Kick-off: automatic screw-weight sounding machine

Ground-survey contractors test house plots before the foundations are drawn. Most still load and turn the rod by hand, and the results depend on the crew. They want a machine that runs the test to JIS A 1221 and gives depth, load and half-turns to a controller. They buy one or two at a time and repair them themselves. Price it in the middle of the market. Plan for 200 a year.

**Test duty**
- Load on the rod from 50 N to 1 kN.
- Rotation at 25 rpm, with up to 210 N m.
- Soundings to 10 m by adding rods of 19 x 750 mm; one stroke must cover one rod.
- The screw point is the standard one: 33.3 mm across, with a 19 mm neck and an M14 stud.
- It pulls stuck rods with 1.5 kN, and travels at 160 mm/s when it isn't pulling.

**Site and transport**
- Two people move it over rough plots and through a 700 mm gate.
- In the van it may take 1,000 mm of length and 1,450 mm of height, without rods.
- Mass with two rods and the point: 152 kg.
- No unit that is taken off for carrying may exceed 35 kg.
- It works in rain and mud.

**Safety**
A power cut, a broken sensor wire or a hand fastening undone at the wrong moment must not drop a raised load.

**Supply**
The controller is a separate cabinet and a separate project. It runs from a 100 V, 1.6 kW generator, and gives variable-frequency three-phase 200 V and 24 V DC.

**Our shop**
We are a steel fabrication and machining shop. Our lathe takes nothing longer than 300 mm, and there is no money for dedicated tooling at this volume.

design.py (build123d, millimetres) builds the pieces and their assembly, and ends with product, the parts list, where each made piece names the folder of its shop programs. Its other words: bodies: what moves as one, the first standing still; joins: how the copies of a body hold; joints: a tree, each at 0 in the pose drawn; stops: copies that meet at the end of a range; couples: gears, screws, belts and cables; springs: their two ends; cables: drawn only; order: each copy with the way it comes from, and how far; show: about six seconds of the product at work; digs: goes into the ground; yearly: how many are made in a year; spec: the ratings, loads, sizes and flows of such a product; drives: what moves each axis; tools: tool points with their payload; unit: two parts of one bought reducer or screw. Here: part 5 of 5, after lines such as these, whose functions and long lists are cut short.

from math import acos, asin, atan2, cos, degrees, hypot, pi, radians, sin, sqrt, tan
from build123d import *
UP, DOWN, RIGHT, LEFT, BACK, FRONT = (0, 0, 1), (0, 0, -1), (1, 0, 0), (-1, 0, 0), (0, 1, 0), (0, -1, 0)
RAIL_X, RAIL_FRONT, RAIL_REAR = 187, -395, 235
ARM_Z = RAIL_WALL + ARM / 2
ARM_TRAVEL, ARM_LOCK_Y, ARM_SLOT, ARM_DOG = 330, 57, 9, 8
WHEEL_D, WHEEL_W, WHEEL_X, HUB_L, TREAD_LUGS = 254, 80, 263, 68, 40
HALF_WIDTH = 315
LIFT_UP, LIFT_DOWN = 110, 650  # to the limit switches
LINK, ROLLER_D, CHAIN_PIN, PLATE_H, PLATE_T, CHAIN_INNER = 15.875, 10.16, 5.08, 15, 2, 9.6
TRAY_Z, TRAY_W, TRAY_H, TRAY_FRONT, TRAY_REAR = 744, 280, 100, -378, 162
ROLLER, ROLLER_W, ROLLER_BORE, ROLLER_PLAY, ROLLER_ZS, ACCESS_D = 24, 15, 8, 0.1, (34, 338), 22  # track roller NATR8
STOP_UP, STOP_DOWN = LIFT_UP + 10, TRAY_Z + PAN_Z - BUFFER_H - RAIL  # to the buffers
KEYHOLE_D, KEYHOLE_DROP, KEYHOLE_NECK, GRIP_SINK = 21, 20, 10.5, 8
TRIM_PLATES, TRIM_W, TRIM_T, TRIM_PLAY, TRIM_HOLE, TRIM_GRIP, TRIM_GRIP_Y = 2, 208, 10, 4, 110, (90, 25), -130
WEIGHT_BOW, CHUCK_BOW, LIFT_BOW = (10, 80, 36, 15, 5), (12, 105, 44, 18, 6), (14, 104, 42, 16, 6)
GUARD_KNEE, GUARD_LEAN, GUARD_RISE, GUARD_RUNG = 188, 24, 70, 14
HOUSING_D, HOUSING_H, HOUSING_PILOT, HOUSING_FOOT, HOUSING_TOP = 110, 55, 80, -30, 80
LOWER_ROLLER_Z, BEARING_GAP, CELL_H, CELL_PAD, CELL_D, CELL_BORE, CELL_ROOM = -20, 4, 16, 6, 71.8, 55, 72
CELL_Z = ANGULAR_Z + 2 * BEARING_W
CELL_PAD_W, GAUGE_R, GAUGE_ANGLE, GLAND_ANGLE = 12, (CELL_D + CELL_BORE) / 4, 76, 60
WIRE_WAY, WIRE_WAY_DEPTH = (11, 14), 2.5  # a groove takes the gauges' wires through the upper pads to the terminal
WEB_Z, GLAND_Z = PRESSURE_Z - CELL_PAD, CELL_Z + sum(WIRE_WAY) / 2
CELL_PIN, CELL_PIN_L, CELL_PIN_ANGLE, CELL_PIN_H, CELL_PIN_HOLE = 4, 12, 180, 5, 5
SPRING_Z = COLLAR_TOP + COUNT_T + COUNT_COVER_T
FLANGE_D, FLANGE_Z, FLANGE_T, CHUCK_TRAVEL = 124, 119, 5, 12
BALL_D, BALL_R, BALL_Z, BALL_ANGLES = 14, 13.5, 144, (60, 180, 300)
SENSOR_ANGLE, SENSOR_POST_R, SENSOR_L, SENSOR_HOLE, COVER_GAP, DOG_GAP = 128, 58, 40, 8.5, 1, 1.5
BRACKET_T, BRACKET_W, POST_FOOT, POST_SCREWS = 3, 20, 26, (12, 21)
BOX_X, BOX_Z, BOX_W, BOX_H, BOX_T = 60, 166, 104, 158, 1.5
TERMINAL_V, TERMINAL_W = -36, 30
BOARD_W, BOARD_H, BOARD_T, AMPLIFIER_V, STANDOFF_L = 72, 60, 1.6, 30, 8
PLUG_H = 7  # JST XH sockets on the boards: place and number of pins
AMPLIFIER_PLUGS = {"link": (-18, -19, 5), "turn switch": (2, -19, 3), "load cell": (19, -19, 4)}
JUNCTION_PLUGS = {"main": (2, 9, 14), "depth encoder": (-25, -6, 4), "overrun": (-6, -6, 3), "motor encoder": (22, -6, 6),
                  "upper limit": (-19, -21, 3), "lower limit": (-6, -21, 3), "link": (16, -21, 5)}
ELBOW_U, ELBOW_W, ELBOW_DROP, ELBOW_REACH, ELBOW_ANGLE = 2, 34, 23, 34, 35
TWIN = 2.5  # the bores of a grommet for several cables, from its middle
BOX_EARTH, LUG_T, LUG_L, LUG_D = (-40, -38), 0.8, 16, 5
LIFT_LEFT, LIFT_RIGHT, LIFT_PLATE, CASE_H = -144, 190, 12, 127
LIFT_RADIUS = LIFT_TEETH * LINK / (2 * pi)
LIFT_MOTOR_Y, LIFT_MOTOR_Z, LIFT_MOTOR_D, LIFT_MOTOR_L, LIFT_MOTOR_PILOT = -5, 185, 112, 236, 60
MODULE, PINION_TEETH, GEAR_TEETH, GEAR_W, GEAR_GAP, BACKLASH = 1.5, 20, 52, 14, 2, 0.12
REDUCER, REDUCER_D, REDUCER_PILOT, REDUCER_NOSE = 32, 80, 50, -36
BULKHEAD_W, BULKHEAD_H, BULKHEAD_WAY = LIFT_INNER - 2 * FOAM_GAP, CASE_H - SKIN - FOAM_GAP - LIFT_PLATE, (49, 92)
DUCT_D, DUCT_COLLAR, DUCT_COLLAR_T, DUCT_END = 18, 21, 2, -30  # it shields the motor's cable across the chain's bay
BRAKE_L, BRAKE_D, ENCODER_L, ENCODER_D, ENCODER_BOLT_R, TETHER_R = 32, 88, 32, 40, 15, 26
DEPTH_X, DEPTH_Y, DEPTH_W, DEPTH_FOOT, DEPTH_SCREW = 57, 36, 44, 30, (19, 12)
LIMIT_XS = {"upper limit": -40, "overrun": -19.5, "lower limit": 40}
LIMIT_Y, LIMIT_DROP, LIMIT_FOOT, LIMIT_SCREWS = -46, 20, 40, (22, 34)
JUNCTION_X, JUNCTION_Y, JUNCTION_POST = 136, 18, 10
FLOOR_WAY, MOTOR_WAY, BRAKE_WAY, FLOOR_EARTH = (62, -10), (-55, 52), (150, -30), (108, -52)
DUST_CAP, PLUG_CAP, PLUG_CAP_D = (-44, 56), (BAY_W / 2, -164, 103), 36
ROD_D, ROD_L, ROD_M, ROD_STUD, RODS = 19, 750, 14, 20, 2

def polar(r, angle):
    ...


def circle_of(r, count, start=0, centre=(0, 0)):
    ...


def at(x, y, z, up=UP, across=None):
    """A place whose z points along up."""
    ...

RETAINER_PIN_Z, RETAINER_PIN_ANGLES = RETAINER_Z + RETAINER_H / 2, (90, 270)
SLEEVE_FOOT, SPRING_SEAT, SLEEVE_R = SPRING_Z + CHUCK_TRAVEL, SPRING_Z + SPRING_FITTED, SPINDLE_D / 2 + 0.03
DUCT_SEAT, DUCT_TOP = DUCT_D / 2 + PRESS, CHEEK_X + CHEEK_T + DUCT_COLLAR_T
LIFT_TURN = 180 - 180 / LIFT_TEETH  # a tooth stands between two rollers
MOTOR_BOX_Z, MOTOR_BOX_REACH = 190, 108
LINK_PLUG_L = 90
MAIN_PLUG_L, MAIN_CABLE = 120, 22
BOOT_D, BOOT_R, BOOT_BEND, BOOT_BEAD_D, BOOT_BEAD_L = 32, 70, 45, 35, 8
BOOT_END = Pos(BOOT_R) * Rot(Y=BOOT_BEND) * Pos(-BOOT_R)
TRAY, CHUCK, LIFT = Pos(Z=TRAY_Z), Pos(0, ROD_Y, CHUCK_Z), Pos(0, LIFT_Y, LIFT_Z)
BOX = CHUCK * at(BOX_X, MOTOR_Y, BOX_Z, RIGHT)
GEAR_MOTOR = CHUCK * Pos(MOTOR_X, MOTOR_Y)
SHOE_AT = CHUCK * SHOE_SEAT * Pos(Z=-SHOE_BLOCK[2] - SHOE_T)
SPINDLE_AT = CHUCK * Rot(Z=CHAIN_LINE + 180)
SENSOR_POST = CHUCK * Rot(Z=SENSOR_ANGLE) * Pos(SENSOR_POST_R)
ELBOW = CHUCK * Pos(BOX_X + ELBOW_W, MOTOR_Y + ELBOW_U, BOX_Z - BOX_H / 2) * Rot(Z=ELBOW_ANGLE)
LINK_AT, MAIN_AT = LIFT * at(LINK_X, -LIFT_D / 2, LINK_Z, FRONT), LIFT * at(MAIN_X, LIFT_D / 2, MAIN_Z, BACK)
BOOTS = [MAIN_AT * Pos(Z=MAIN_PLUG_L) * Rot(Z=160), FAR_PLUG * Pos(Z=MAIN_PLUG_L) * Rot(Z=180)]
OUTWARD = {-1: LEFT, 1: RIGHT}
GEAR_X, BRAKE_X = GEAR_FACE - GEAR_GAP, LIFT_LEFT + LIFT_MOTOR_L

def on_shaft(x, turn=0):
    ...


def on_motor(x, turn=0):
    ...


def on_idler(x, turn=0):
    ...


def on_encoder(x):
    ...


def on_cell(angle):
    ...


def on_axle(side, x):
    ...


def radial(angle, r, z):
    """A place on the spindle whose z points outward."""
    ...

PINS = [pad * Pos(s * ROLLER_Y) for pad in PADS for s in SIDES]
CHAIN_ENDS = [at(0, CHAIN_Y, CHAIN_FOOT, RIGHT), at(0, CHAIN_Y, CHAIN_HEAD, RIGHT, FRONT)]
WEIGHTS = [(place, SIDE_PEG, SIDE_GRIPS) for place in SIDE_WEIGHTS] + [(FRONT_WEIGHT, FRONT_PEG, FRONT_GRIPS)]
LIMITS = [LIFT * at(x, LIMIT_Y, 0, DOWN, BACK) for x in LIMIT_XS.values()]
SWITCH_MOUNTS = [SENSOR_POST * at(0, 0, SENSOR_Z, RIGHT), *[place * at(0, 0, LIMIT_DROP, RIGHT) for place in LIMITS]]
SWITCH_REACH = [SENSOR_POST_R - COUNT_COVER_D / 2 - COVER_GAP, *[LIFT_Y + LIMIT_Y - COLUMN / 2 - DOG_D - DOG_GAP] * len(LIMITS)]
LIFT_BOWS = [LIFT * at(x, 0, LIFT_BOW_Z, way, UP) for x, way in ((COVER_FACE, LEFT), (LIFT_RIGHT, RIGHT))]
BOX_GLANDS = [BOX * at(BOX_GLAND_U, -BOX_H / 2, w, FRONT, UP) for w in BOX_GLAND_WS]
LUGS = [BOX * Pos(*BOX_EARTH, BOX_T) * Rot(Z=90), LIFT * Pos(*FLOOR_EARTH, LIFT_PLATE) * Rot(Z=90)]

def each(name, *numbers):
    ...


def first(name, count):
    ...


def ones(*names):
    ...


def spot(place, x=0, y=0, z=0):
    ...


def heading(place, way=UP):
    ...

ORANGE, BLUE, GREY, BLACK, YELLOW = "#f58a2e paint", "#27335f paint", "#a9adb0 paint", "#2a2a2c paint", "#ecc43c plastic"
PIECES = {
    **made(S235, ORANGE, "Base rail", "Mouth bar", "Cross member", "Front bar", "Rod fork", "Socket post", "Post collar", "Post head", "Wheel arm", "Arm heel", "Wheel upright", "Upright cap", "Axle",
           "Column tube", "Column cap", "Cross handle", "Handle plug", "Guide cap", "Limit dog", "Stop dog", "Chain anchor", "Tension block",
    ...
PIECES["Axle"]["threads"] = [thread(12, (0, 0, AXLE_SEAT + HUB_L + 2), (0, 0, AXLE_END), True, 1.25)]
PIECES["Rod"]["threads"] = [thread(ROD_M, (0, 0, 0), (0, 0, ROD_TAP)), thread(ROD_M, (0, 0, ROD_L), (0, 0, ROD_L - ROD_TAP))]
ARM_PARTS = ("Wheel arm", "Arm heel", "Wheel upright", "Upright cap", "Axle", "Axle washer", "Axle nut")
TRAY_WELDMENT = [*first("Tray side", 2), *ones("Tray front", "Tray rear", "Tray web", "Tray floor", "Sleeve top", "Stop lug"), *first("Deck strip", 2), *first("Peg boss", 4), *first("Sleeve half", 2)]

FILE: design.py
CARRIAGE = {
    "Buffer": 2, "Buffer stud": 2, "Buffer nut": 2, "Cushion": 1, "Plunger": 1, "Plunger clip": 1, "Trim weight": TRIM_PLATES, "Pad shim": 4, "Roller bush": 8,
    "Slide pad": 4, "Roller pin": 8, "Guide roller": 8, "Roller clip": 8, "Roller screw": 8, "Deck dowel": 2, "Hook dowel": 2, "Side weight": 2, "Front weight": 1, "Weight handle": 6,
    "Weight handle screw": 12, "Weight peg": 6, "Knob block": 2, "Knob plate": 2, "Block screw": 8, "Clamp stud": 4, "Clamp knob": 4,
    "Chuck plate": 1, "Chuck handle": 2, "Chuck handle screw": 4, "Guard hoop": 1, "Guard rung": 1, "Guard arm": 2, "Guard foot": 2, "Guard screw": 4, "Spindle housing": 1, "Housing screw": 4,
    "Housing cap": 1, "Cap screw": 6, "Lip seal": 2, "Roller bearing outer": 2, "Angular bearing outer": 2, "Outer spacer": 1, "Load cell": 1, "Strain gauge": 3, "Pressure plate": 1, "Cell gland": 1, "Cell pin": 1,
    "Chuck motor": 1, "Chuck motor screw": 4, "Drive chain": 1, "Sensor post": 1, "Post screw": 2, "Proximity switch": 4, "Switch nut": 8, "Grey box": 1, "Box screw": 4, "Lid post": 4,
    "Lid post screw": 4, "Box lid": 1, "Lid screw": 4, "Board standoff": 4, "Amplifier board": 1, "Amplifier screw": 4, "Elbow gland": 1, "Elbow nut": 1, "Box gland": 2, "Box gland nut": 2, "Link plug": 1,
    "Wave spring": 1, "Chuck motor washer": 4, "Shoe block": 1, "Chain shoe": 1, "Shoe washer": 2, "Shoe screw": 2, "Cell terminal": 1, "Box top": 1, "Box bottom": 1, "Box seal": 1, "Lid seal": 1, "Plug cap": 1,
    "Lift foot": 2, "Lift hook": 1, "Hook rib": 1, "Tray catch": 2, "Catch screw": 4, "Lift floor": 1, "Foot screw": 6, "Bearing cheek": 1, "Cheek screw": 4, "Shaft bearing outer": 2, "Reducer case": 1, "Gear plate": 1, "Gear plate screw": 3,
    "Reducer screw": 4, "Lift stator": 1, "Lift motor screw": 4, "Idler pin": 1, "Idler bearing inner": 1, "Brake body": 1, "Brake screw": 3, "Motor encoder": 1, "Tether screw": 2,
    "Encoder bracket": 1, "Bracket screw": 2, "Depth encoder": 1, "Encoder screw": 3, "Encoder belt": 1, "Limit bracket": 3, "Limit screw": 6, "Junction post": 4, "Junction board": 1,
    "Junction screw": 4, "Lift housing": 1, "Housing wall screw": 6, "Lift grommet": 1, "Motor gland": 1, "Motor gland nut": 1, "Link socket": 1, "Link socket screw": 4, "Main socket": 1, "Main socket screw": 4, "Main plug": 1, "Plug boot": 1,
    "End plate": 1, "Gear cover": 1, "Gear cover screw": 6, "Vented cover": 1, "Vented cover screw": 4, "Lift handle": 2, "Left handle screw": 2, "Right handle screw": 2, "Dust cap": 1,
    "Bulkhead": 1, "Bulkhead seal": 1, "Cable duct": 1, "Bulkhead grommet": 1, "Output screw": 4, "Cover liner": 1, "Liner screw": 6, "Face screw": 4,
    "Clinch nut": 2, "Link socket nut": 4, "Main socket nut": 4, "Floor grommet": 1, "Earth stud": 1, "Earth nut": 1, "Earth screw": 1, "Earth terminal": 2, "Parking pin": 1,
}
SLABS = [*first("Side weight", 2), "Front weight-1"]
HANDS = (("left", 1), ("right", 2))
BODIES = {
    "stand": ones("Base rail", "Column tube"),
    **{f"{hand} arm": [f"{name}-{k}" for name in ARM_PARTS] + each("Wheel bearing inner", 2 * k - 1, 2 * k) for hand, k in HANDS},
    **{f"{hand} wheel": [f"Tyre-{k}", f"Wheel rim-{k}", *each("Wheel bearing outer", 2 * k - 1, 2 * k)] for hand, k in HANDS},
    "carriage": TRAY_WELDMENT + [copy for name, count in CARRIAGE.items() for copy in first(name, count)] + ["Gear washer-2", "Gear screw-2"],
    "lift sprocket": [*ones("Sprocket shaft", "Lift sprocket", "Sprocket key", "Reducer key", "Shaft circlip", "Reducer output", "Shaft pulley", "Set screw"), *first("Shaft spacer", 2), *first("Shaft bearing inner", 2)],
    "clutch gear": [*ones("Clutch gear", "Reducer input"), *first("Lift clutch", 2), "Gear washer-3", "Gear screw-3"],
    "idler": ones("Idler", "Idler bearing outer"),
    "lift rotor": ones("Lift rotor", "Pinion", "Gear washer", "Gear screw", "Brake disc", "Motor encoder hub") + ["Set screw-3"],
    "depth encoder": ones("Depth encoder shaft", "Encoder pulley") + ["Set screw-2"],
    "spindle": [*ones("Spindle", "Short spacer", "Long spacer", "Seal sleeve", "Spindle key", "Spindle sprocket", "Spindle nut", "Sleeve key", "Count wheel", "Count cover", "Chuck spring", "Retainer", "Retainer ring", "Screw point"),
                *first("Roller bearing inner", 2), *first("Angular bearing inner", 2), *first("Chuck ball", 3), *first("Retainer pin", 2), *first("Rod", RODS), *first("Rod stud", RODS)],
    "chuck sleeve": ones("Chuck sleeve"),
    "drive sprocket": ones("Chuck motor shaft", "Chuck clutch", "Drive sprocket", "Drive washer", "Drive screw"),
}


def joined(how, one, *others):
    return [[one, other, how] for other in others]


# The grey box is welded by TIG, all round; all other welds are MIG. The guides are stitched.
# The post has a fillet of 4 under the cross member, and on top a seam that fills the bevel and is ground flush for the collar.
# The jig sets the height of the post's head over the cross member.
JOINS = [
    *[join for bar in ones("Cross member", "Front bar") for join in joined("weld", bar, *first("Base rail", 2))],
    *joined("weld", "Socket post-1", *ones("Cross member", "Post collar", "Post head")), *joined("weld", "Rod fork-1", "Front bar-1"),
    *[[f"{a}-{k}", f"{b}-{k}", "weld"] for k in (1, 2) for a, b in (("Weld nut", "Base rail"), ("Mouth bar", "Base rail"), ("Arm heel", "Wheel arm"), ("Wheel upright", "Wheel arm"), ("Upright cap", "Wheel upright"),
                                                                    ("Axle", "Wheel upright"), ("Guide cap", "Guide"), ("Deck strip", "Tray side"), ("Sleeve half", "Tray side"), ("Guard arm", "Guard foot"))],
    *joined("weld", "Column tube-1", *ones("Column cap", "Cross handle", "Chain anchor", "Tension block", "Limit dog", "Stop dog"), *first("Guide", 2)),
    *joined("weld", "Cross handle-1", *first("Handle plug", 2)),
    *[join for plate in ones("Tray front", "Tray rear", "Tray web", "Tray floor") for join in joined("weld", plate, *first("Tray side", 2))],
    *[[f"Peg boss-{k}", f"Tray side-{(k + 1) // 2}", "weld"] for k in range(1, 5)],
    *joined("weld", "Sleeve top-1", *first("Sleeve half", 2)), *joined("weld", "Stop lug-1", "Sleeve half-1", "Tray side-1"), *joined("weld", "Tray floor-1", "Tray web-1"),
    *joined("weld", "Grey box-1", "Box top-1", "Box bottom-1"),
    *joined("weld", "Guard hoop-1", "Guard rung-1", *first("Guard arm", 2), *first("Guard foot", 2)),
    *joined("weld", "Lift hook-1", *first("Lift foot", 2), "Hook rib-1"),
    *[[f"Link clip-{k}", f"Connecting link-{k}", "snap"] for k in (1, 2)],
    *[[slab, f"Weight peg-{2 * k - j}", "rests"] for k, slab in enumerate(SLABS, 1) for j in (0, 1)],
    *[[upper, lower, "rests"] for upper, lower in zip(first("Trim weight", TRIM_PLATES), ["Tray floor-1", *first("Trim weight", TRIM_PLATES)])],
    *joined("rests", "Parking pin-1", "Chuck plate-1"),
    *joined("press", "Tray rear-1", *first("Hook dowel", 2)),
    *[[f"Deck dowel-{k}", f"Deck strip-{k}", "press"] for k in (1, 2)],
    *[[f"Wheel bearing outer-{k}", f"Wheel rim-{(k + 1) // 2}", "press"] for k in range(1, 5)],
    *joined("press", "Spindle housing-1", "Lip seal-1", "Cell pin-1"), *joined("press", "Housing cap-1", "Lip seal-2"),
    *joined("press", "Drive sprocket-1", "Chuck clutch-1"), *joined("press", "Clutch gear-1", *first("Lift clutch", 2)),
    *joined("press", "Idler-1", "Idler bearing outer-1"), *joined("press", "Gear plate-1", "Idler pin-1"),
    *joined("press", "Bearing cheek-1", "Shaft bearing outer-1"), *joined("press", "Bulkhead-1", "Shaft bearing outer-2", "Cable duct-1"),
    *joined("press", "Cable duct-1", "Bulkhead grommet-1"), *joined("press", "Lift floor-1", "Floor grommet-1"),
    *joined("press", "Grey box-1", *first("Board standoff", 4), "Earth stud-1"), *joined("press", "Lift housing-1", *first("Clinch nut", 2)),
    *joined("glue", "Load cell-1", *first("Strain gauge", 3), "Cell terminal-1"), *joined("glue", "Box lid-1", "Lid seal-1"), *joined("glue", "Bulkhead-1", "Bulkhead seal-1"),
    *joined("snap", "Main socket-1", "Main plug-1"),
    # Thread locker
    *[[f"Rod stud-{k}", f"Rod-{k}", "glue"] for k in range(1, RODS + 1)],
    *[[f"Gear screw-{k}", shaft, "glue"] for k, shaft in enumerate(ones("Lift rotor", "Idler pin", "Reducer input"), 1)],
    *joined("glue", "Chuck motor shaft-1", "Drive screw-1"),
]


def hinge(name, on, place, axis, moves=None):
    return {"name": name, "type": "hinge", "on": on, "moves": moves or name, "at": spot(place), "axis": axis}

JOINTS = [
    {"name": "lift", "type": "slide", "on": "stand", "moves": "carriage", "at": [0, 0, TRAY_Z + sum(ROLLER_ZS) / 2], "axis": UP, "range": [-STOP_DOWN, STOP_UP]},
    hinge("chuck", "carriage", CHUCK * Pos(Z=CELL_Z), UP, "spindle"),
    {"name": "release", "type": "slide", "on": "spindle", "moves": "chuck sleeve", "at": spot(CHUCK, z=BALL_Z), "axis": UP, "range": [-CHUCK_TRAVEL, 0]},
    hinge("drive sprocket", "carriage", GEAR_MOTOR, UP),
    hinge("lift sprocket", "carriage", on_shaft(0), RIGHT),
    hinge("clutch gear", "carriage", on_shaft(LIFT_LEFT), RIGHT),
    hinge("idler", "carriage", on_idler(GEAR_X - GEAR_W / 2), RIGHT),
    hinge("lift rotor", "carriage", on_motor(0), RIGHT),
    hinge("depth encoder", "carriage", on_encoder(DEPTH_X), RIGHT),
    *[{"name": f"{hand} arm", "type": "slide", "on": "stand", "moves": f"{hand} arm", "at": [(2 * k - 3) * RAIL_X, RAIL_REAR / 2, ARM_Z], "axis": BACK, "range": [-ARM_TRAVEL, 0],
       "holds_by": [f"Lock stud-{k}", f"Wheel arm-{k}"]} for hand, k in HANDS],
    *[hinge(f"{hand} wheel", f"{hand} arm", on_axle(2 * k - 3, WHEEL_X), RIGHT) for hand, k in HANDS],
]


def put(copies, way=None, travel=60, **more):
    step = {"put": [copies] if isinstance(copies, str) else copies, **more}
    return {**step, "from": list(way), "travel": travel} if way else step


def group(name, *steps):
    return {"group": name, "steps": list(steps)}


def from_outside(name, count=2, travel=60):
    """The left half of the copies from the left, the others from the right."""
    return [put(each(name, *range(1, count // 2 + 1)), LEFT, travel), put(each(name, *range(count // 2 + 1, count + 1)), RIGHT, travel)]


def from_front_and_back(name, count):
    return [put(each(name, *range(1, count // 2 + 1)), FRONT, 30), put(each(name, *range(count // 2 + 1, count + 1)), BACK, 30)]


def bearing(name, k):
    return [f"{name} inner-{k}", f"{name} outer-{k}"]


def arm_steps(k):
    out, back = OUTWARD[2 * k - 3], OUTWARD[3 - 2 * k]
    return [
        group(f"arm {k}", put(f"Wheel arm-{k}"), put(f"Arm heel-{k}", (0, 1, -1)), put(f"Wheel upright-{k}", UP), put(f"Axle-{k}", out, 90), put(f"Upright cap-{k}", UP),
              group(f"wheel {k}", put([f"Wheel rim-{k}", f"Tyre-{k}"]), put(bearing("Wheel bearing", 2 * k - 1), back), put(bearing("Wheel bearing", 2 * k), out)),
              put(f"@wheel {k}", out, 120), put(f"Axle washer-{k}", out), put(f"Axle nut-{k}", out)),
        put(f"@arm {k}", BACK, 260), put([f"Lock stud-{k}", f"Lock knob-{k}"], UP)]


def roller_steps(k):
    inward, outward = (RIGHT, LEFT) if k <= 2 else (LEFT, RIGHT)
    pins = (2 * k - 1, 2 * k)
    return [
        group(f"rollers {k}", put(f"Pad shim-{k}"), put(f"Slide pad-{k}", inward), put(each("Roller pin", *pins), inward), put(each("Guide roller", *pins), inward, 30),
              put(each("Roller clip", *pins), heading(PINS[2 * k - 1], FRONT), 30)),
        put(f"@rollers {k}", DOWN, 420), put(each("Roller bush", *pins), outward), put(each("Roller screw", *pins), outward)]


def link_steps(k):
    off = [[6, 0, 0], [0, 40, 0]]
    return [put(f"Connecting link-{k}", LEFT, 90), put(f"Link cover-{k}", path=off), put(f"Link clip-{k}", path=[heading(CHAIN_ENDS[k - 1], (0, -LINK / 2, 0)), *off])]


def weight_steps(k, slab):
    out = heading(WEIGHTS[k - 1][0])
    return [
        group(f"weight {k}", put(slab), put(each("Weight handle", 2 * k - 1, 2 * k), out), put(each("Weight handle screw", *range(4 * k - 3, 4 * k + 1)), [-v for v in out])),
        put(each("Weight peg", 2 * k - 1, 2 * k), out), put(f"@weight {k}", path=[[0, 0, KEYHOLE_DROP], [60 * v for v in out]])]


def switch_group(k, bracket):
    way = heading(SWITCH_MOUNTS[k - 1])
    return group(f"switch {k}", put(bracket), put(f"Proximity switch-{k}", way), put(f"Switch nut-{2 * k - 1}", way, 40), put(f"Switch nut-{2 * k}", [-v for v in way], 40))


def outward_on(place):
    return heading(place, RIGHT)


STAND_STEPS = [
    put("Cross member-1"), group("post", put("Socket post-1"), put("Post head-1", UP), put("Post collar-1", DOWN, 80)), put("@post", UP), *from_outside("Base rail"), put("Front bar-1", UP), put("Rod fork-1", DOWN),
    put(first("Weld nut", 2), UP), put(first("Mouth bar", 2), BACK), *arm_steps(1), *arm_steps(2)]
COLUMN_STEPS = [
    put("Column tube-1"), put("Cross handle-1", RIGHT, 320), *from_outside("Handle plug"), put("Column cap-1", UP), *from_outside("Guide"), *from_outside("Guide cap"),
    put(ones("Limit dog", "Stop dog", "Chain anchor", "Tension block"), BACK),
    group("chain", put("Lift chain-1"), put("Chain tensioner-1", UP), *link_steps(2)), put("@chain", BACK), *link_steps(1), put("Tension nut-1", BACK), put("Tension screw-1", UP, 140)]
TRAY_STEPS = [
    put("Tray side-1"), put(each("Peg boss", 1, 2), RIGHT), put("Deck strip-1", UP), put("Sleeve half-1", RIGHT),
    group("right side", put("Tray side-2"), put(each("Peg boss", 3, 4), LEFT), put("Deck strip-2", UP), put("Sleeve half-2", LEFT)),
    put("Tray web-1", RIGHT, 260), put("@right side", RIGHT), put("Tray floor-1", DOWN), put("Tray front-1", FRONT), put("Stop lug-1", BACK, 130), put("Tray rear-1", BACK), put("Sleeve top-1", UP),
    put("Cushion-1", UP, 120), put("Plunger-1", UP, 120), put("Plunger clip-1", BACK, 30), *[put([f"Buffer-{k}", f"Buffer stud-{k}"], DOWN) for k in (1, 2)], put(first("Buffer nut", 2), UP, 120),
    put(first("Deck dowel", 2), UP), put(first("Hook dowel", 2), BACK), *[step for k in (2, 1, 4, 3) for step in roller_steps(k)]]
LIFT_STEPS = [
    group("skid", put("Lift hook-1"), put(first("Lift foot", 2), UP), put("Hook rib-1", UP)), put("@skid"), put("Lift floor-1", UP), put(first("Foot screw", 6), DOWN),
    put(first("Knob plate", 2), UP), put(each("Block screw", 5, 6, 7, 8), UP), put("Floor grommet-1", UP), put("Earth terminal-2", UP), put("Earth screw-1", UP),
    group("shaft", put("Sprocket shaft-1"), put(bearing("Shaft bearing", 2), LEFT, 130), put("Shaft spacer-2", LEFT, 120), put("Sprocket key-1", outward_on(on_shaft(0, LIFT_TURN))),
          put("Lift sprocket-1", LEFT, 120), put("Shaft spacer-1", LEFT, 100), put(bearing("Shaft bearing", 1), LEFT, 90), put("Shaft circlip-1", LEFT, 70),
          put("Reducer key-1", outward_on(on_shaft(0, LIFT_TURN)), 80)),
    group("bulkhead", put("Bulkhead-1"), put("Bulkhead seal-1", UP, 130), put("Cable duct-1", RIGHT, 80), put("Bulkhead grommet-1", RIGHT)),
    group("lift drive", put("Gear plate-1"), put("Idler pin-1", LEFT), put(ones("Reducer case", "Reducer input", "Reducer output"), RIGHT), put(first("Reducer screw", 4), LEFT),
          put("Bearing cheek-1", RIGHT), put(first("Output screw", 4), RIGHT), put("@shaft", RIGHT, 100), put("@bulkhead", RIGHT), put("Shaft pulley-1", RIGHT), put("Set screw-1", UP)),
    put("@lift drive", UP, 100), put(first("Cheek screw", 4), DOWN), put(first("Gear plate screw", 3), LEFT),
    group("encoder", put("Encoder bracket-1"), put(ones("Depth encoder", "Depth encoder shaft"), RIGHT), put(first("Encoder screw", 3), LEFT), put("Encoder pulley-1", LEFT), put("Set screw-2", UP)),
    put("@encoder", UP, 120), put(first("Bracket screw", 2), DOWN), put("Encoder belt-1", in_place="wound"),
    *[step for k in (2, 3, 4) for step in (switch_group(k, f"Limit bracket-{k - 1}"), put(f"@switch {k}", DOWN))], put(first("Limit screw", 6), DOWN),
    put(first("Tray catch", 2), DOWN), put(first("Catch screw", 4), DOWN),
    put(first("Junction post", 4), UP), put("Junction board-1", UP), put(first("Junction screw", 4), UP),
    group("housing", put("Lift housing-1"), put("Clinch nut-1", BACK, 20), put("Clinch nut-2", FRONT, 20), put(ones("Lift grommet", "Motor gland"), UP), put("Motor gland nut-1", DOWN, 30),
          put("Main socket-1", BACK), put(first("Main socket screw", 4), BACK), put(first("Main socket nut", 4), FRONT, 30),
          put("Link socket-1", FRONT), put(first("Link socket screw", 4), FRONT), put(first("Link socket nut", 4), BACK, 30)),
    put("@housing", UP, 260),
    group("end", put("End plate-1"), put("Lift handle-2", RIGHT), put(first("Right handle screw", 2), LEFT)), put("@end", RIGHT), *from_front_and_back("Housing wall screw", 6),
    group("motor", put(ones("Lift stator", "Lift rotor")), put(ones("Brake body", "Brake disc"), RIGHT, 90), put(first("Brake screw", 3), RIGHT, 80),
          put(ones("Motor encoder", "Motor encoder hub"), RIGHT), put(first("Tether screw", 2), RIGHT), put("Set screw-3", UP)),
    put("@motor", path=[[32, 0, 0], [0, 0, 160]]), put(first("Lift motor screw", 4), LEFT), put("Pinion-1", LEFT),
    group("clutch gear", put("Clutch gear-1"), put("Lift clutch-2", LEFT), put("Lift clutch-1", LEFT)), put("@clutch gear", LEFT),
    group("idler", put("Idler-1"), put(bearing("Idler bearing", 1), LEFT)), put("@idler", LEFT), put(first("Gear washer", 3), LEFT), put(first("Gear screw", 3), LEFT),
    group("gear cover", put("Gear cover-1"), put("Cover liner-1", RIGHT), put(first("Face screw", 4), LEFT), *from_front_and_back("Liner screw", 6), put("Lift handle-1", LEFT), put(first("Left handle screw", 2), RIGHT)),
    put("@gear cover", LEFT, 80), *from_front_and_back("Gear cover screw", 6),
    put("Vented cover-1", RIGHT, 160), *from_front_and_back("Vented cover screw", 4), put("Dust cap-1", RIGHT)]
CHUCK_STEPS = [
    put("Chuck plate-1"),
    # The cell is wired, sealed and calibrated on the bench. The bearings are warmed and stacked on the spindle in the open, against its collar.
    # The cell's lead is threaded out through the gland's hole, and follows down the housing's slot as the stack goes in.
    group("cell", put("Load cell-1"), put(first("Strain gauge", 3), UP, 20), put("Cell terminal-1", UP, 20)),
    group("stack", put("Spindle-1"), put(bearing("Roller bearing", 2), DOWN, 170), put("Long spacer-1", DOWN, 160), put("Pressure plate-1", DOWN, 160), put("@cell", DOWN, 150),
          put(bearing("Angular bearing", 2), DOWN, 130), put(bearing("Angular bearing", 1), DOWN, 120), put("Wave spring-1", DOWN, 100), put(ones("Outer spacer", "Short spacer"), DOWN, 100),
          put(bearing("Roller bearing", 1), DOWN, 100)),
    group("spindle", put("Spindle housing-1"), put("Lip seal-1", DOWN), put("@stack", UP, 160), put("Cell pin-1", (*polar(1, CELL_PIN_ANGLE), 0)), put("Cell gland-1", (*polar(1, GLAND_ANGLE), 0)),
          group("cap", put("Housing cap-1"), put("Lip seal-2", UP)), put("@cap", UP, 140), put(first("Cap screw", 6), UP, 130), put("Seal sleeve-1", DOWN, 90)),
    put("@spindle", UP, 120), put(first("Housing screw", 4), DOWN, 90),
    put("Sleeve key-1", outward_on(SPINDLE_AT), 120), put("Count wheel-1", UP, 110), put("Count cover-1", UP, 110), put("Chuck spring-1", UP, 110),
    put("Sensor post-1", outward_on(SENSOR_POST)), put(first("Post screw", 2), UP, 100), put("Switch nut-2", UP, 120), put("Proximity switch-1", outward_on(SENSOR_POST)), put("Switch nut-1", outward_on(SENSOR_POST)),
    *[put(f"Chuck ball-{k}", heading(radial(angle, 0, 0))) for k, angle in enumerate(BALL_ANGLES, 1)], put("Chuck sleeve-1", UP, 90), put("Retainer-1", UP),
    *[put(f"Retainer pin-{k}", heading(radial(angle, 0, 0))) for k, angle in enumerate(RETAINER_PIN_ANGLES, 1)], put("Retainer ring-1", UP),
    put(first("Knob block", 2), UP), put(each("Block screw", 1, 2, 3, 4), UP),
    group("guard", put("Guard hoop-1"), put("Guard rung-1", heading(Rot(X=-GUARD_LEAN), FRONT)), put(first("Guard arm", 2), FRONT), put(first("Guard foot", 2), DOWN)),
    put("@guard", UP, 260), put(first("Guard screw", 4), DOWN, 90),
    put("Spindle key-1", outward_on(SPINDLE_AT), 120), put("Spindle sprocket-1", DOWN, 80), put("Spindle nut-1", DOWN),
    put(ones("Chuck motor", "Chuck motor shaft"), UP, 260), put(first("Chuck motor washer", 4), DOWN), put(first("Chuck motor screw", 4), DOWN),
    group("drive", put("Drive sprocket-1"), put("Chuck clutch-1", DOWN)), put("@drive", DOWN), put("Drive washer-1", DOWN), put("Drive screw-1", DOWN), put("Drive chain-1", in_place="wound"),
    put("Shoe block-1", DOWN), put("Chain shoe-1", outward_on(SHOE_AT), 30), put(first("Shoe washer", 2), DOWN), put(first("Shoe screw", 2), DOWN),
    group("box", put("Grey box-1"), put("Box top-1", UP), put("Box bottom-1", DOWN), put([*first("Board standoff", 4), "Earth stud-1"], LEFT), put("Earth terminal-1", RIGHT, 80), put("Earth nut-1", RIGHT, 80),
          put(first("Box gland", 2), DOWN), put(first("Box gland nut", 2), UP, 15), put(first("Lid post", 4), RIGHT, 80), put(first("Lid post screw", 4), LEFT), put("Elbow gland-1", DOWN),
          put("Elbow nut-1", path=[[0, 0, 15], [70, 0, 0]]), put("Amplifier board-1", path=[[70, 0, 0]]), put(first("Amplifier screw", 4), RIGHT, 80)),
    put("Box seal-1", RIGHT, 100), put("@box", RIGHT, 100), put(first("Box screw", 4), RIGHT, 90), group("lid", put("Box lid-1"), put("Lid seal-1", LEFT)), put("@lid", RIGHT), put(first("Lid screw", 4), RIGHT),
    *from_outside("Chuck handle"), put(first("Chuck handle screw", 4), DOWN)]
# The tray rests on its buffers while the two units are put on or taken off; only there, or on the parking pin, do the catches free the lift unit.
ORDER = [
    *STAND_STEPS,
    group("mast", *COLUMN_STEPS, group("tray", *TRAY_STEPS), put("@tray", DOWN, 1100)), put("@mast", UP, 420), put("Lock cup-1", FRONT), put("Column lock screw-1", FRONT), put(first("Column screw", 2), FRONT),
    group("lift unit", *LIFT_STEPS), put("@lift unit", path=[[0, 16, 0], [0, 0, 45], [0, 260, 0]]),
    *[put(plate, path=[[0, 0, 130], [0, -360, 0]]) for plate in first("Trim weight", TRIM_PLATES)],
    group("chuck unit", *CHUCK_STEPS), put("@chuck unit", path=[[0, 0, 110], [0, -420, 0]]),
    put("Parking pin-1", UP, 100),
    *[put([f"Clamp stud-{k}", f"Clamp knob-{k}"], path=[[0, 0, 42], [0, -20, 0], [(-1) ** k * 150, 0, 0]]) for k in range(1, 5)],
    *[step for k, slab in enumerate(SLABS, 1) for step in weight_steps(k, slab)],
    put("Plug cap-1", RIGHT, 150), put("Link plug-1", FRONT, 30), put(["Main plug-1", "Plug boot-1"], BACK), put(["Main plug-2", "Plug boot-2"], UP),
    group("first rod", put("Rod-1"), put("Screw point-1", DOWN), put("Rod stud-1", UP)), put("@first rod", DOWN, 800),
    put("Rod-2", UP, 120, aside={"Chuck sleeve-1": [0, 0, -CHUCK_TRAVEL], **{f"Chuck ball-{k}": heading(radial(angle, 0, 0), (0, 0, 3.2)) for k, angle in enumerate(BALL_ANGLES, 1)}}),
    put("Rod stud-2", UP)]


def cable(d, *points, finish="black rubber"):
    """Each point is a place, an offset in it, and the way that the cable runs there."""
    return {"d": d, "finish": finish, "through": [[body, spot(place, *offset), heading(place, way)] for place, offset, way, body in ((*p, "carriage")[:4] for p in points)]}


def plug_top(board, plugs, name, way=UP):
    return board, (*plugs[name][:2], BOARD_T + PLUG_H), way


def at_junction(name, way=UP):
    return plug_top(LIFT * Pos(JUNCTION_X, JUNCTION_Y, LIFT_PLATE + JUNCTION_POST), JUNCTION_PLUGS, name, way)


def at_amplifier(name):
    return plug_top(BOX * Pos(0, AMPLIFIER_V, STANDOFF_L), AMPLIFIER_PLUGS, name, DOWN)


def through_box_gland(k):
    return [(BOX_GLANDS[k], (0, 0, z), DOWN) for z in (22, -10)]


def switch_tail(k):
    return SWITCH_MOUNTS[k], (0, 0, SENSOR_L - SWITCH_REACH[k]), UP


def limit_lead(name, bore, *under):
    way = circle_of(TWIN, len(LIMITS), 180, FLOOR_WAY)[bore]
    return cable(3, switch_tail(1 + list(LIMIT_XS).index(name)), *[(LIFT, point, RIGHT) for point in under], (LIFT, (*way, -3), UP), (LIFT, (*way, 26), UP),
                 (LIFT, (92, way[1] + 4, 48 + 4 * bore), (1, 0.3, 0)), at_junction(name, DOWN))


def gauge_wires(start):
    """The four-core lead (5 V) from the gauge at this angle along the cell's groove to the terminal."""
    way, steps = (FRONT if start > GLAND_ANGLE else BACK), abs(start - GLAND_ANGLE) // 20
    along = [(on_cell(start + (GLAND_ANGLE - start) * k / steps), (CELL_D / 2 - WIRE_WAY_DEPTH / 2 - GAUGE_R, 0, GLAND_Z - WEB_Z), way) for k in range(1, steps)]
    return cable(1.5, (on_cell(start), (0, 0, 1.1), way), *along, (on_cell(GLAND_ANGLE), (0, -way[1], 1.2), way))


def at_lug(k):
    return LUGS[k], (LUG_L, 0, LUG_D / 2), LEFT


GROUND, EARTH_WIRE = Pos(), "green plastic"
CABLES = [
    cable(MAIN_CABLE, (BOOTS[0] * BOOT_END, (0, 0, BOOT_BEAD_L), UP), (LIFT, (-10, 330, -10), (-0.7, 0.25, -0.7)), (GROUND, (-150, 570, 430), (0.05, 0.3, -1), "stand"), (GROUND, (-50, 760, 140), (0.5, 0.7, -0.55), "stand"),
          (GROUND, (220, 995, 13), (1, 0.35, 0), "stand"), (BOOTS[1] * BOOT_END, (0, 0, BOOT_BEAD_L), DOWN, "stand")),
    cable(20, (ELBOW, (ELBOW_REACH, 0, -ELBOW_DROP), RIGHT), (LINK_AT, (0, 0, LINK_PLUG_L), DOWN)),  # corrugated conduit, with the link's wires loose in it
    # Lift unit
    cable(8, (MAIN_AT, (-22, -8, -16), DOWN), (LIFT, (84, 22, 96), LEFT), *[(LIFT, (x, *BULKHEAD_WAY), LEFT) for x in (DUCT_TOP + 3, DUCT_END)],
          *[(LIFT, (*MOTOR_WAY, CASE_H + z), UP) for z in (-8, 25)], (on_motor(LIFT_LEFT), (LIFT_MOTOR_D / 2 + 28, 0, MOTOR_BOX_Z - 53), UP)),
    cable(3, (MAIN_AT, (-26, 9, -16), DOWN), (LIFT, (107, 6, 52), (0, -0.4, -1)), (LIFT, (108, -18, 22), (0, -1, -0.8)), at_lug(1), finish=EARTH_WIRE),
    cable(7, (MAIN_AT, (8, -8, -16), DOWN), (LINK_AT, (-7, 4, -14), UP)),
    cable(7, at_junction("main"), (MAIN_AT, (4, 7, -16), UP)),
    cable(4, at_junction("link"), (LINK_AT, (6, -6, -14), UP)),
    cable(4, (MAIN_AT, (-2, -10, -16), DOWN), (LIFT, (133, -6, 98), (0.3, -1, 0.1)), (LIFT, (BRAKE_WAY[0] - TWIN, BRAKE_WAY[1], CASE_H - 6), UP), (LIFT, (BRAKE_WAY[0] - TWIN, BRAKE_WAY[1], CASE_H + 4), UP), (on_motor(BRAKE_X + BRAKE_L), (-24, -29, 0), DOWN)),
    cable(4, at_junction("motor encoder"), (LIFT, (BRAKE_WAY[0] + TWIN, BRAKE_WAY[1], CASE_H - 6), UP), (LIFT, (BRAKE_WAY[0] + TWIN, BRAKE_WAY[1], CASE_H + 4), UP),
          (on_motor(BRAKE_X + BRAKE_L + 24), (*polar(ENCODER_D / 2, 240), 0), (*polar(1, 60), 0))),
    cable(4, (on_encoder(DEPTH_X + BRACKET_T), (-10, 0, ENCODER_L), UP), at_junction("depth encoder", DOWN)),
    limit_lead("upper limit", 2, (-22, -4, -LIMIT_DROP), (44, -4, -LIMIT_DROP - 6)),
    limit_lead("overrun", 0, (-4, -12, -LIMIT_DROP), (40, -10, -LIMIT_DROP - 6)),
    limit_lead("lower limit", 1, (51, -17, -LIMIT_DROP + 3)),
    # Chuck unit
    cable(6, (BOX, (ELBOW_U, 10 - BOX_H / 2, ELBOW_W + 4), BACK), (BOX, (ELBOW_U, TERMINAL_V, 12), DOWN)),
    cable(3, (BOX, (ELBOW_U - 3, 10 - BOX_H / 2, ELBOW_W - 7), BACK), (BOX, (-32, -22, 28), (-0.4, 1, 0)), (BOX, (-40, -9, 16), DOWN), at_lug(0), finish=EARTH_WIRE),
    cable(4, (BOX, (ELBOW_U - 6, 10 - BOX_H / 2, ELBOW_W), BACK), (BOX, (-16, -10, 36), BACK), at_amplifier("link")),
    *[gauge_wires(GAUGE_ANGLE + 120 * k) for k in (-1, 0, 1)],
    cable(4, (on_cell(GLAND_ANGLE), (0, 0, GLAND_Z - WEB_Z), RIGHT), (CHUCK * Rot(Z=GLAND_ANGLE), (HOUSING_D / 2 + 22, 0, GLAND_Z), RIGHT), (CHUCK, (58, 92, 39), (1, 1, 0.1)),
          *through_box_gland(0), (BOX, (-8, -34, 40), (1, 1, 0.3)), (BOX, (17, -6, 40), (0.4, 1, 0)), at_amplifier("load cell")),
    cable(3, switch_tail(0), (CHUCK, (-59, 73, 72), DOWN), (CHUCK, (-30, 69, 17), RIGHT), (CHUCK, (30, 69, 17), RIGHT), (CHUCK, (86, 92, 22), (1, 0.8, 0.4)),
          *through_box_gland(1), (BOX, (-4, -14, 46), (0.4, 1, 0)), at_amplifier("turn switch")),
    cable(2, (LIFT_BOWS[1], (-LIFT_BOW[0] / 2, LIFT_BOW[1] / 2, 10), LEFT), (LIFT, (LIFT_RIGHT + 10, -LIFT_BOW[1] / 2, DUST_CAP[1] + 19.5), DOWN)),  # the dust cap's cord
    cable(2, (LINK_AT, (*polar(16, 150), 66), (*polar(1, 150), 0)), (LIFT * at(*PLUG_CAP, RIGHT), (PLUG_CAP_D / 2, 0, 3), LEFT), finish=YELLOW),  # the plug cap's strap
]

product = {
    "name": "Automatic screw-weight sounding machine",
    "yearly": 200,
    "pieces": PIECES,
    "bodies": BODIES,
    "joins": JOINS,
    "joints": JOINTS,
    "stops": [{"joint": "release", "at": 0, "between": ["Chuck sleeve-1", "Retainer-1"]}, {"joint": "release", "at": -CHUCK_TRAVEL, "between": ["Chuck sleeve-1", "Count cover-1"]},
              {"joint": "lift", "at": STOP_UP, "between": ["Plunger-1", "Stop dog-1"]}, {"joint": "lift", "at": -STOP_DOWN, "between": ["Buffer-1", "Cross member-1"]},
              *[{"joint": f"{hand} arm", "at": end, "between": [f"Wheel arm-{k}", f"Lock stud-{k}"]} for hand, k in HANDS for end in (-ARM_TRAVEL, 0)]],
    "couples": [
        {"follows": "lift sprocket", "drive": "lift", "ratio": degrees(1 / LIFT_RADIUS), "between": ["Lift sprocket-1", "Lift chain-1"]},
        {"follows": "clutch gear", "drive": "lift sprocket", "ratio": REDUCER, "between": ["Reducer input-1", "Reducer output-1"], "unit": True},
        {"follows": "idler", "drive": "clutch gear", "ratio": -1, "between": ["Idler-1", "Clutch gear-1"]},
        {"follows": "lift rotor", "drive": "idler", "ratio": -GEAR_TEETH / PINION_TEETH, "between": ["Pinion-1", "Idler-1"]},
        {"follows": "depth encoder", "drive": "lift sprocket", "between": ["Encoder pulley-1", "Shaft pulley-1"], "belt": "Encoder belt-1"},
        {"follows": "drive sprocket", "drive": "chuck", "between": ["Drive sprocket-1", "Spindle sprocket-1"], "belt": "Drive chain-1"}],
    "springs": [{"copy": "Chuck spring-1", "from": ["spindle", spot(CHUCK, z=SPRING_Z)], "to": ["chuck sleeve", spot(CHUCK, z=SPRING_SEAT)]}],
    # Lift: 2.23 N m x 83.2 x 0.87 on a radius of 58 mm, up to 125 mm/s at 60 Hz; 160 mm/s at 77 Hz, with 2150 N. The inverter limits the peak.
    # Chuck: 3.5 N m x 60 x 0.87; the inverter limits it to 210, which is 130 N m at the clutch.
    "drives": [{"joint": "lift", "by": ["Lift stator-1", "Lift rotor-1"], "rated": 2750, "peak": 3200, "speed": 160, "brake": True},
               {"joint": "chuck", "by": ["Chuck motor-1", "Chuck motor shaft-1"], "rated": 180, "peak": 210, "speed": 150, "brake": False}],
    "tools": [{"on": "Spindle-1", "at": spot(CHUCK, z=BALL_Z), "payload_kg": 150}],  # the 1.5 kN with which it pulls rods
    # Supply, from the controller's cabinet (100 V AC, 1.6 kW; it holds the earth-leakage breaker and the fuses) through the main cable:
    #   lift inverter, 3 x 200 V, 2.3 A (3.5 A peak), and earth: main socket, motor cable, lift motor
    #   chuck inverter, 3 x 200 V, 3 A (4.5 A peak), and earth: main socket, link socket, link cable, chuck motor
    #   earth: main socket, screw in the lift floor; link cable, stud in the grey box
    #   brake relay, which switches both poles, 24 V, 0.85 A: a pair of its own, main socket, brake lead; it touches no other circuit
    #   sensor supply, 24 V, 0.2 A: main socket, junction board; from there the depth encoder and both limit switches (to the processor), the motor encoder (line driver; two screened
    #     pairs to the lift inverter), and by the link cable the amplifier board, which makes 5 V for the load cell's bridge and passes on the turn counter's switch
    #   overrun: a second upper switch, which trips after the first, by a wire of its own through the junction board, holds the relay in the lift inverter's enable and in the brake's supply, past the processor.
    #     All switches are normally closed, so a cut lead stops the lift. The processor also slows it to 40 mm/s over the last 50 mm, by the depth encoder.
    #   load signal: LOAD against ZERO (2.5 V), a screened pair from the amplifier board to the processor's differential input, which tares it before each sounding
    #   The stop button on the controller drops the contactor of both inverters and the brake relay.
    "cables": CABLES,
    "order": ORDER,
    "digs": ones("Screw point", "Rod"),
    "show": [{"move": {"lift": LIFT_UP}, "seconds": 0.7}, {"move": {"lift": -100}, "seconds": 1.3}, {"move": {"lift": -400, "chuck": -360}, "seconds": 2.4, "steady": True},
             {"move": {"lift": -LIFT_DOWN, "chuck": -600}, "seconds": 1.6, "steady": True}, {"move": {"release": -CHUCK_TRAVEL}, "seconds": 0.5}],
    "spec": {"grams": 151700,
             "size": [2 * HALF_WIDTH, None, None], "loads": [{"joint": "chuck", "newton_metres": 210}, {"on": "Spindle-1", "newtons": 1500, "way": DOWN, "at": spot(CHUCK, z=BALL_Z)}]},
}
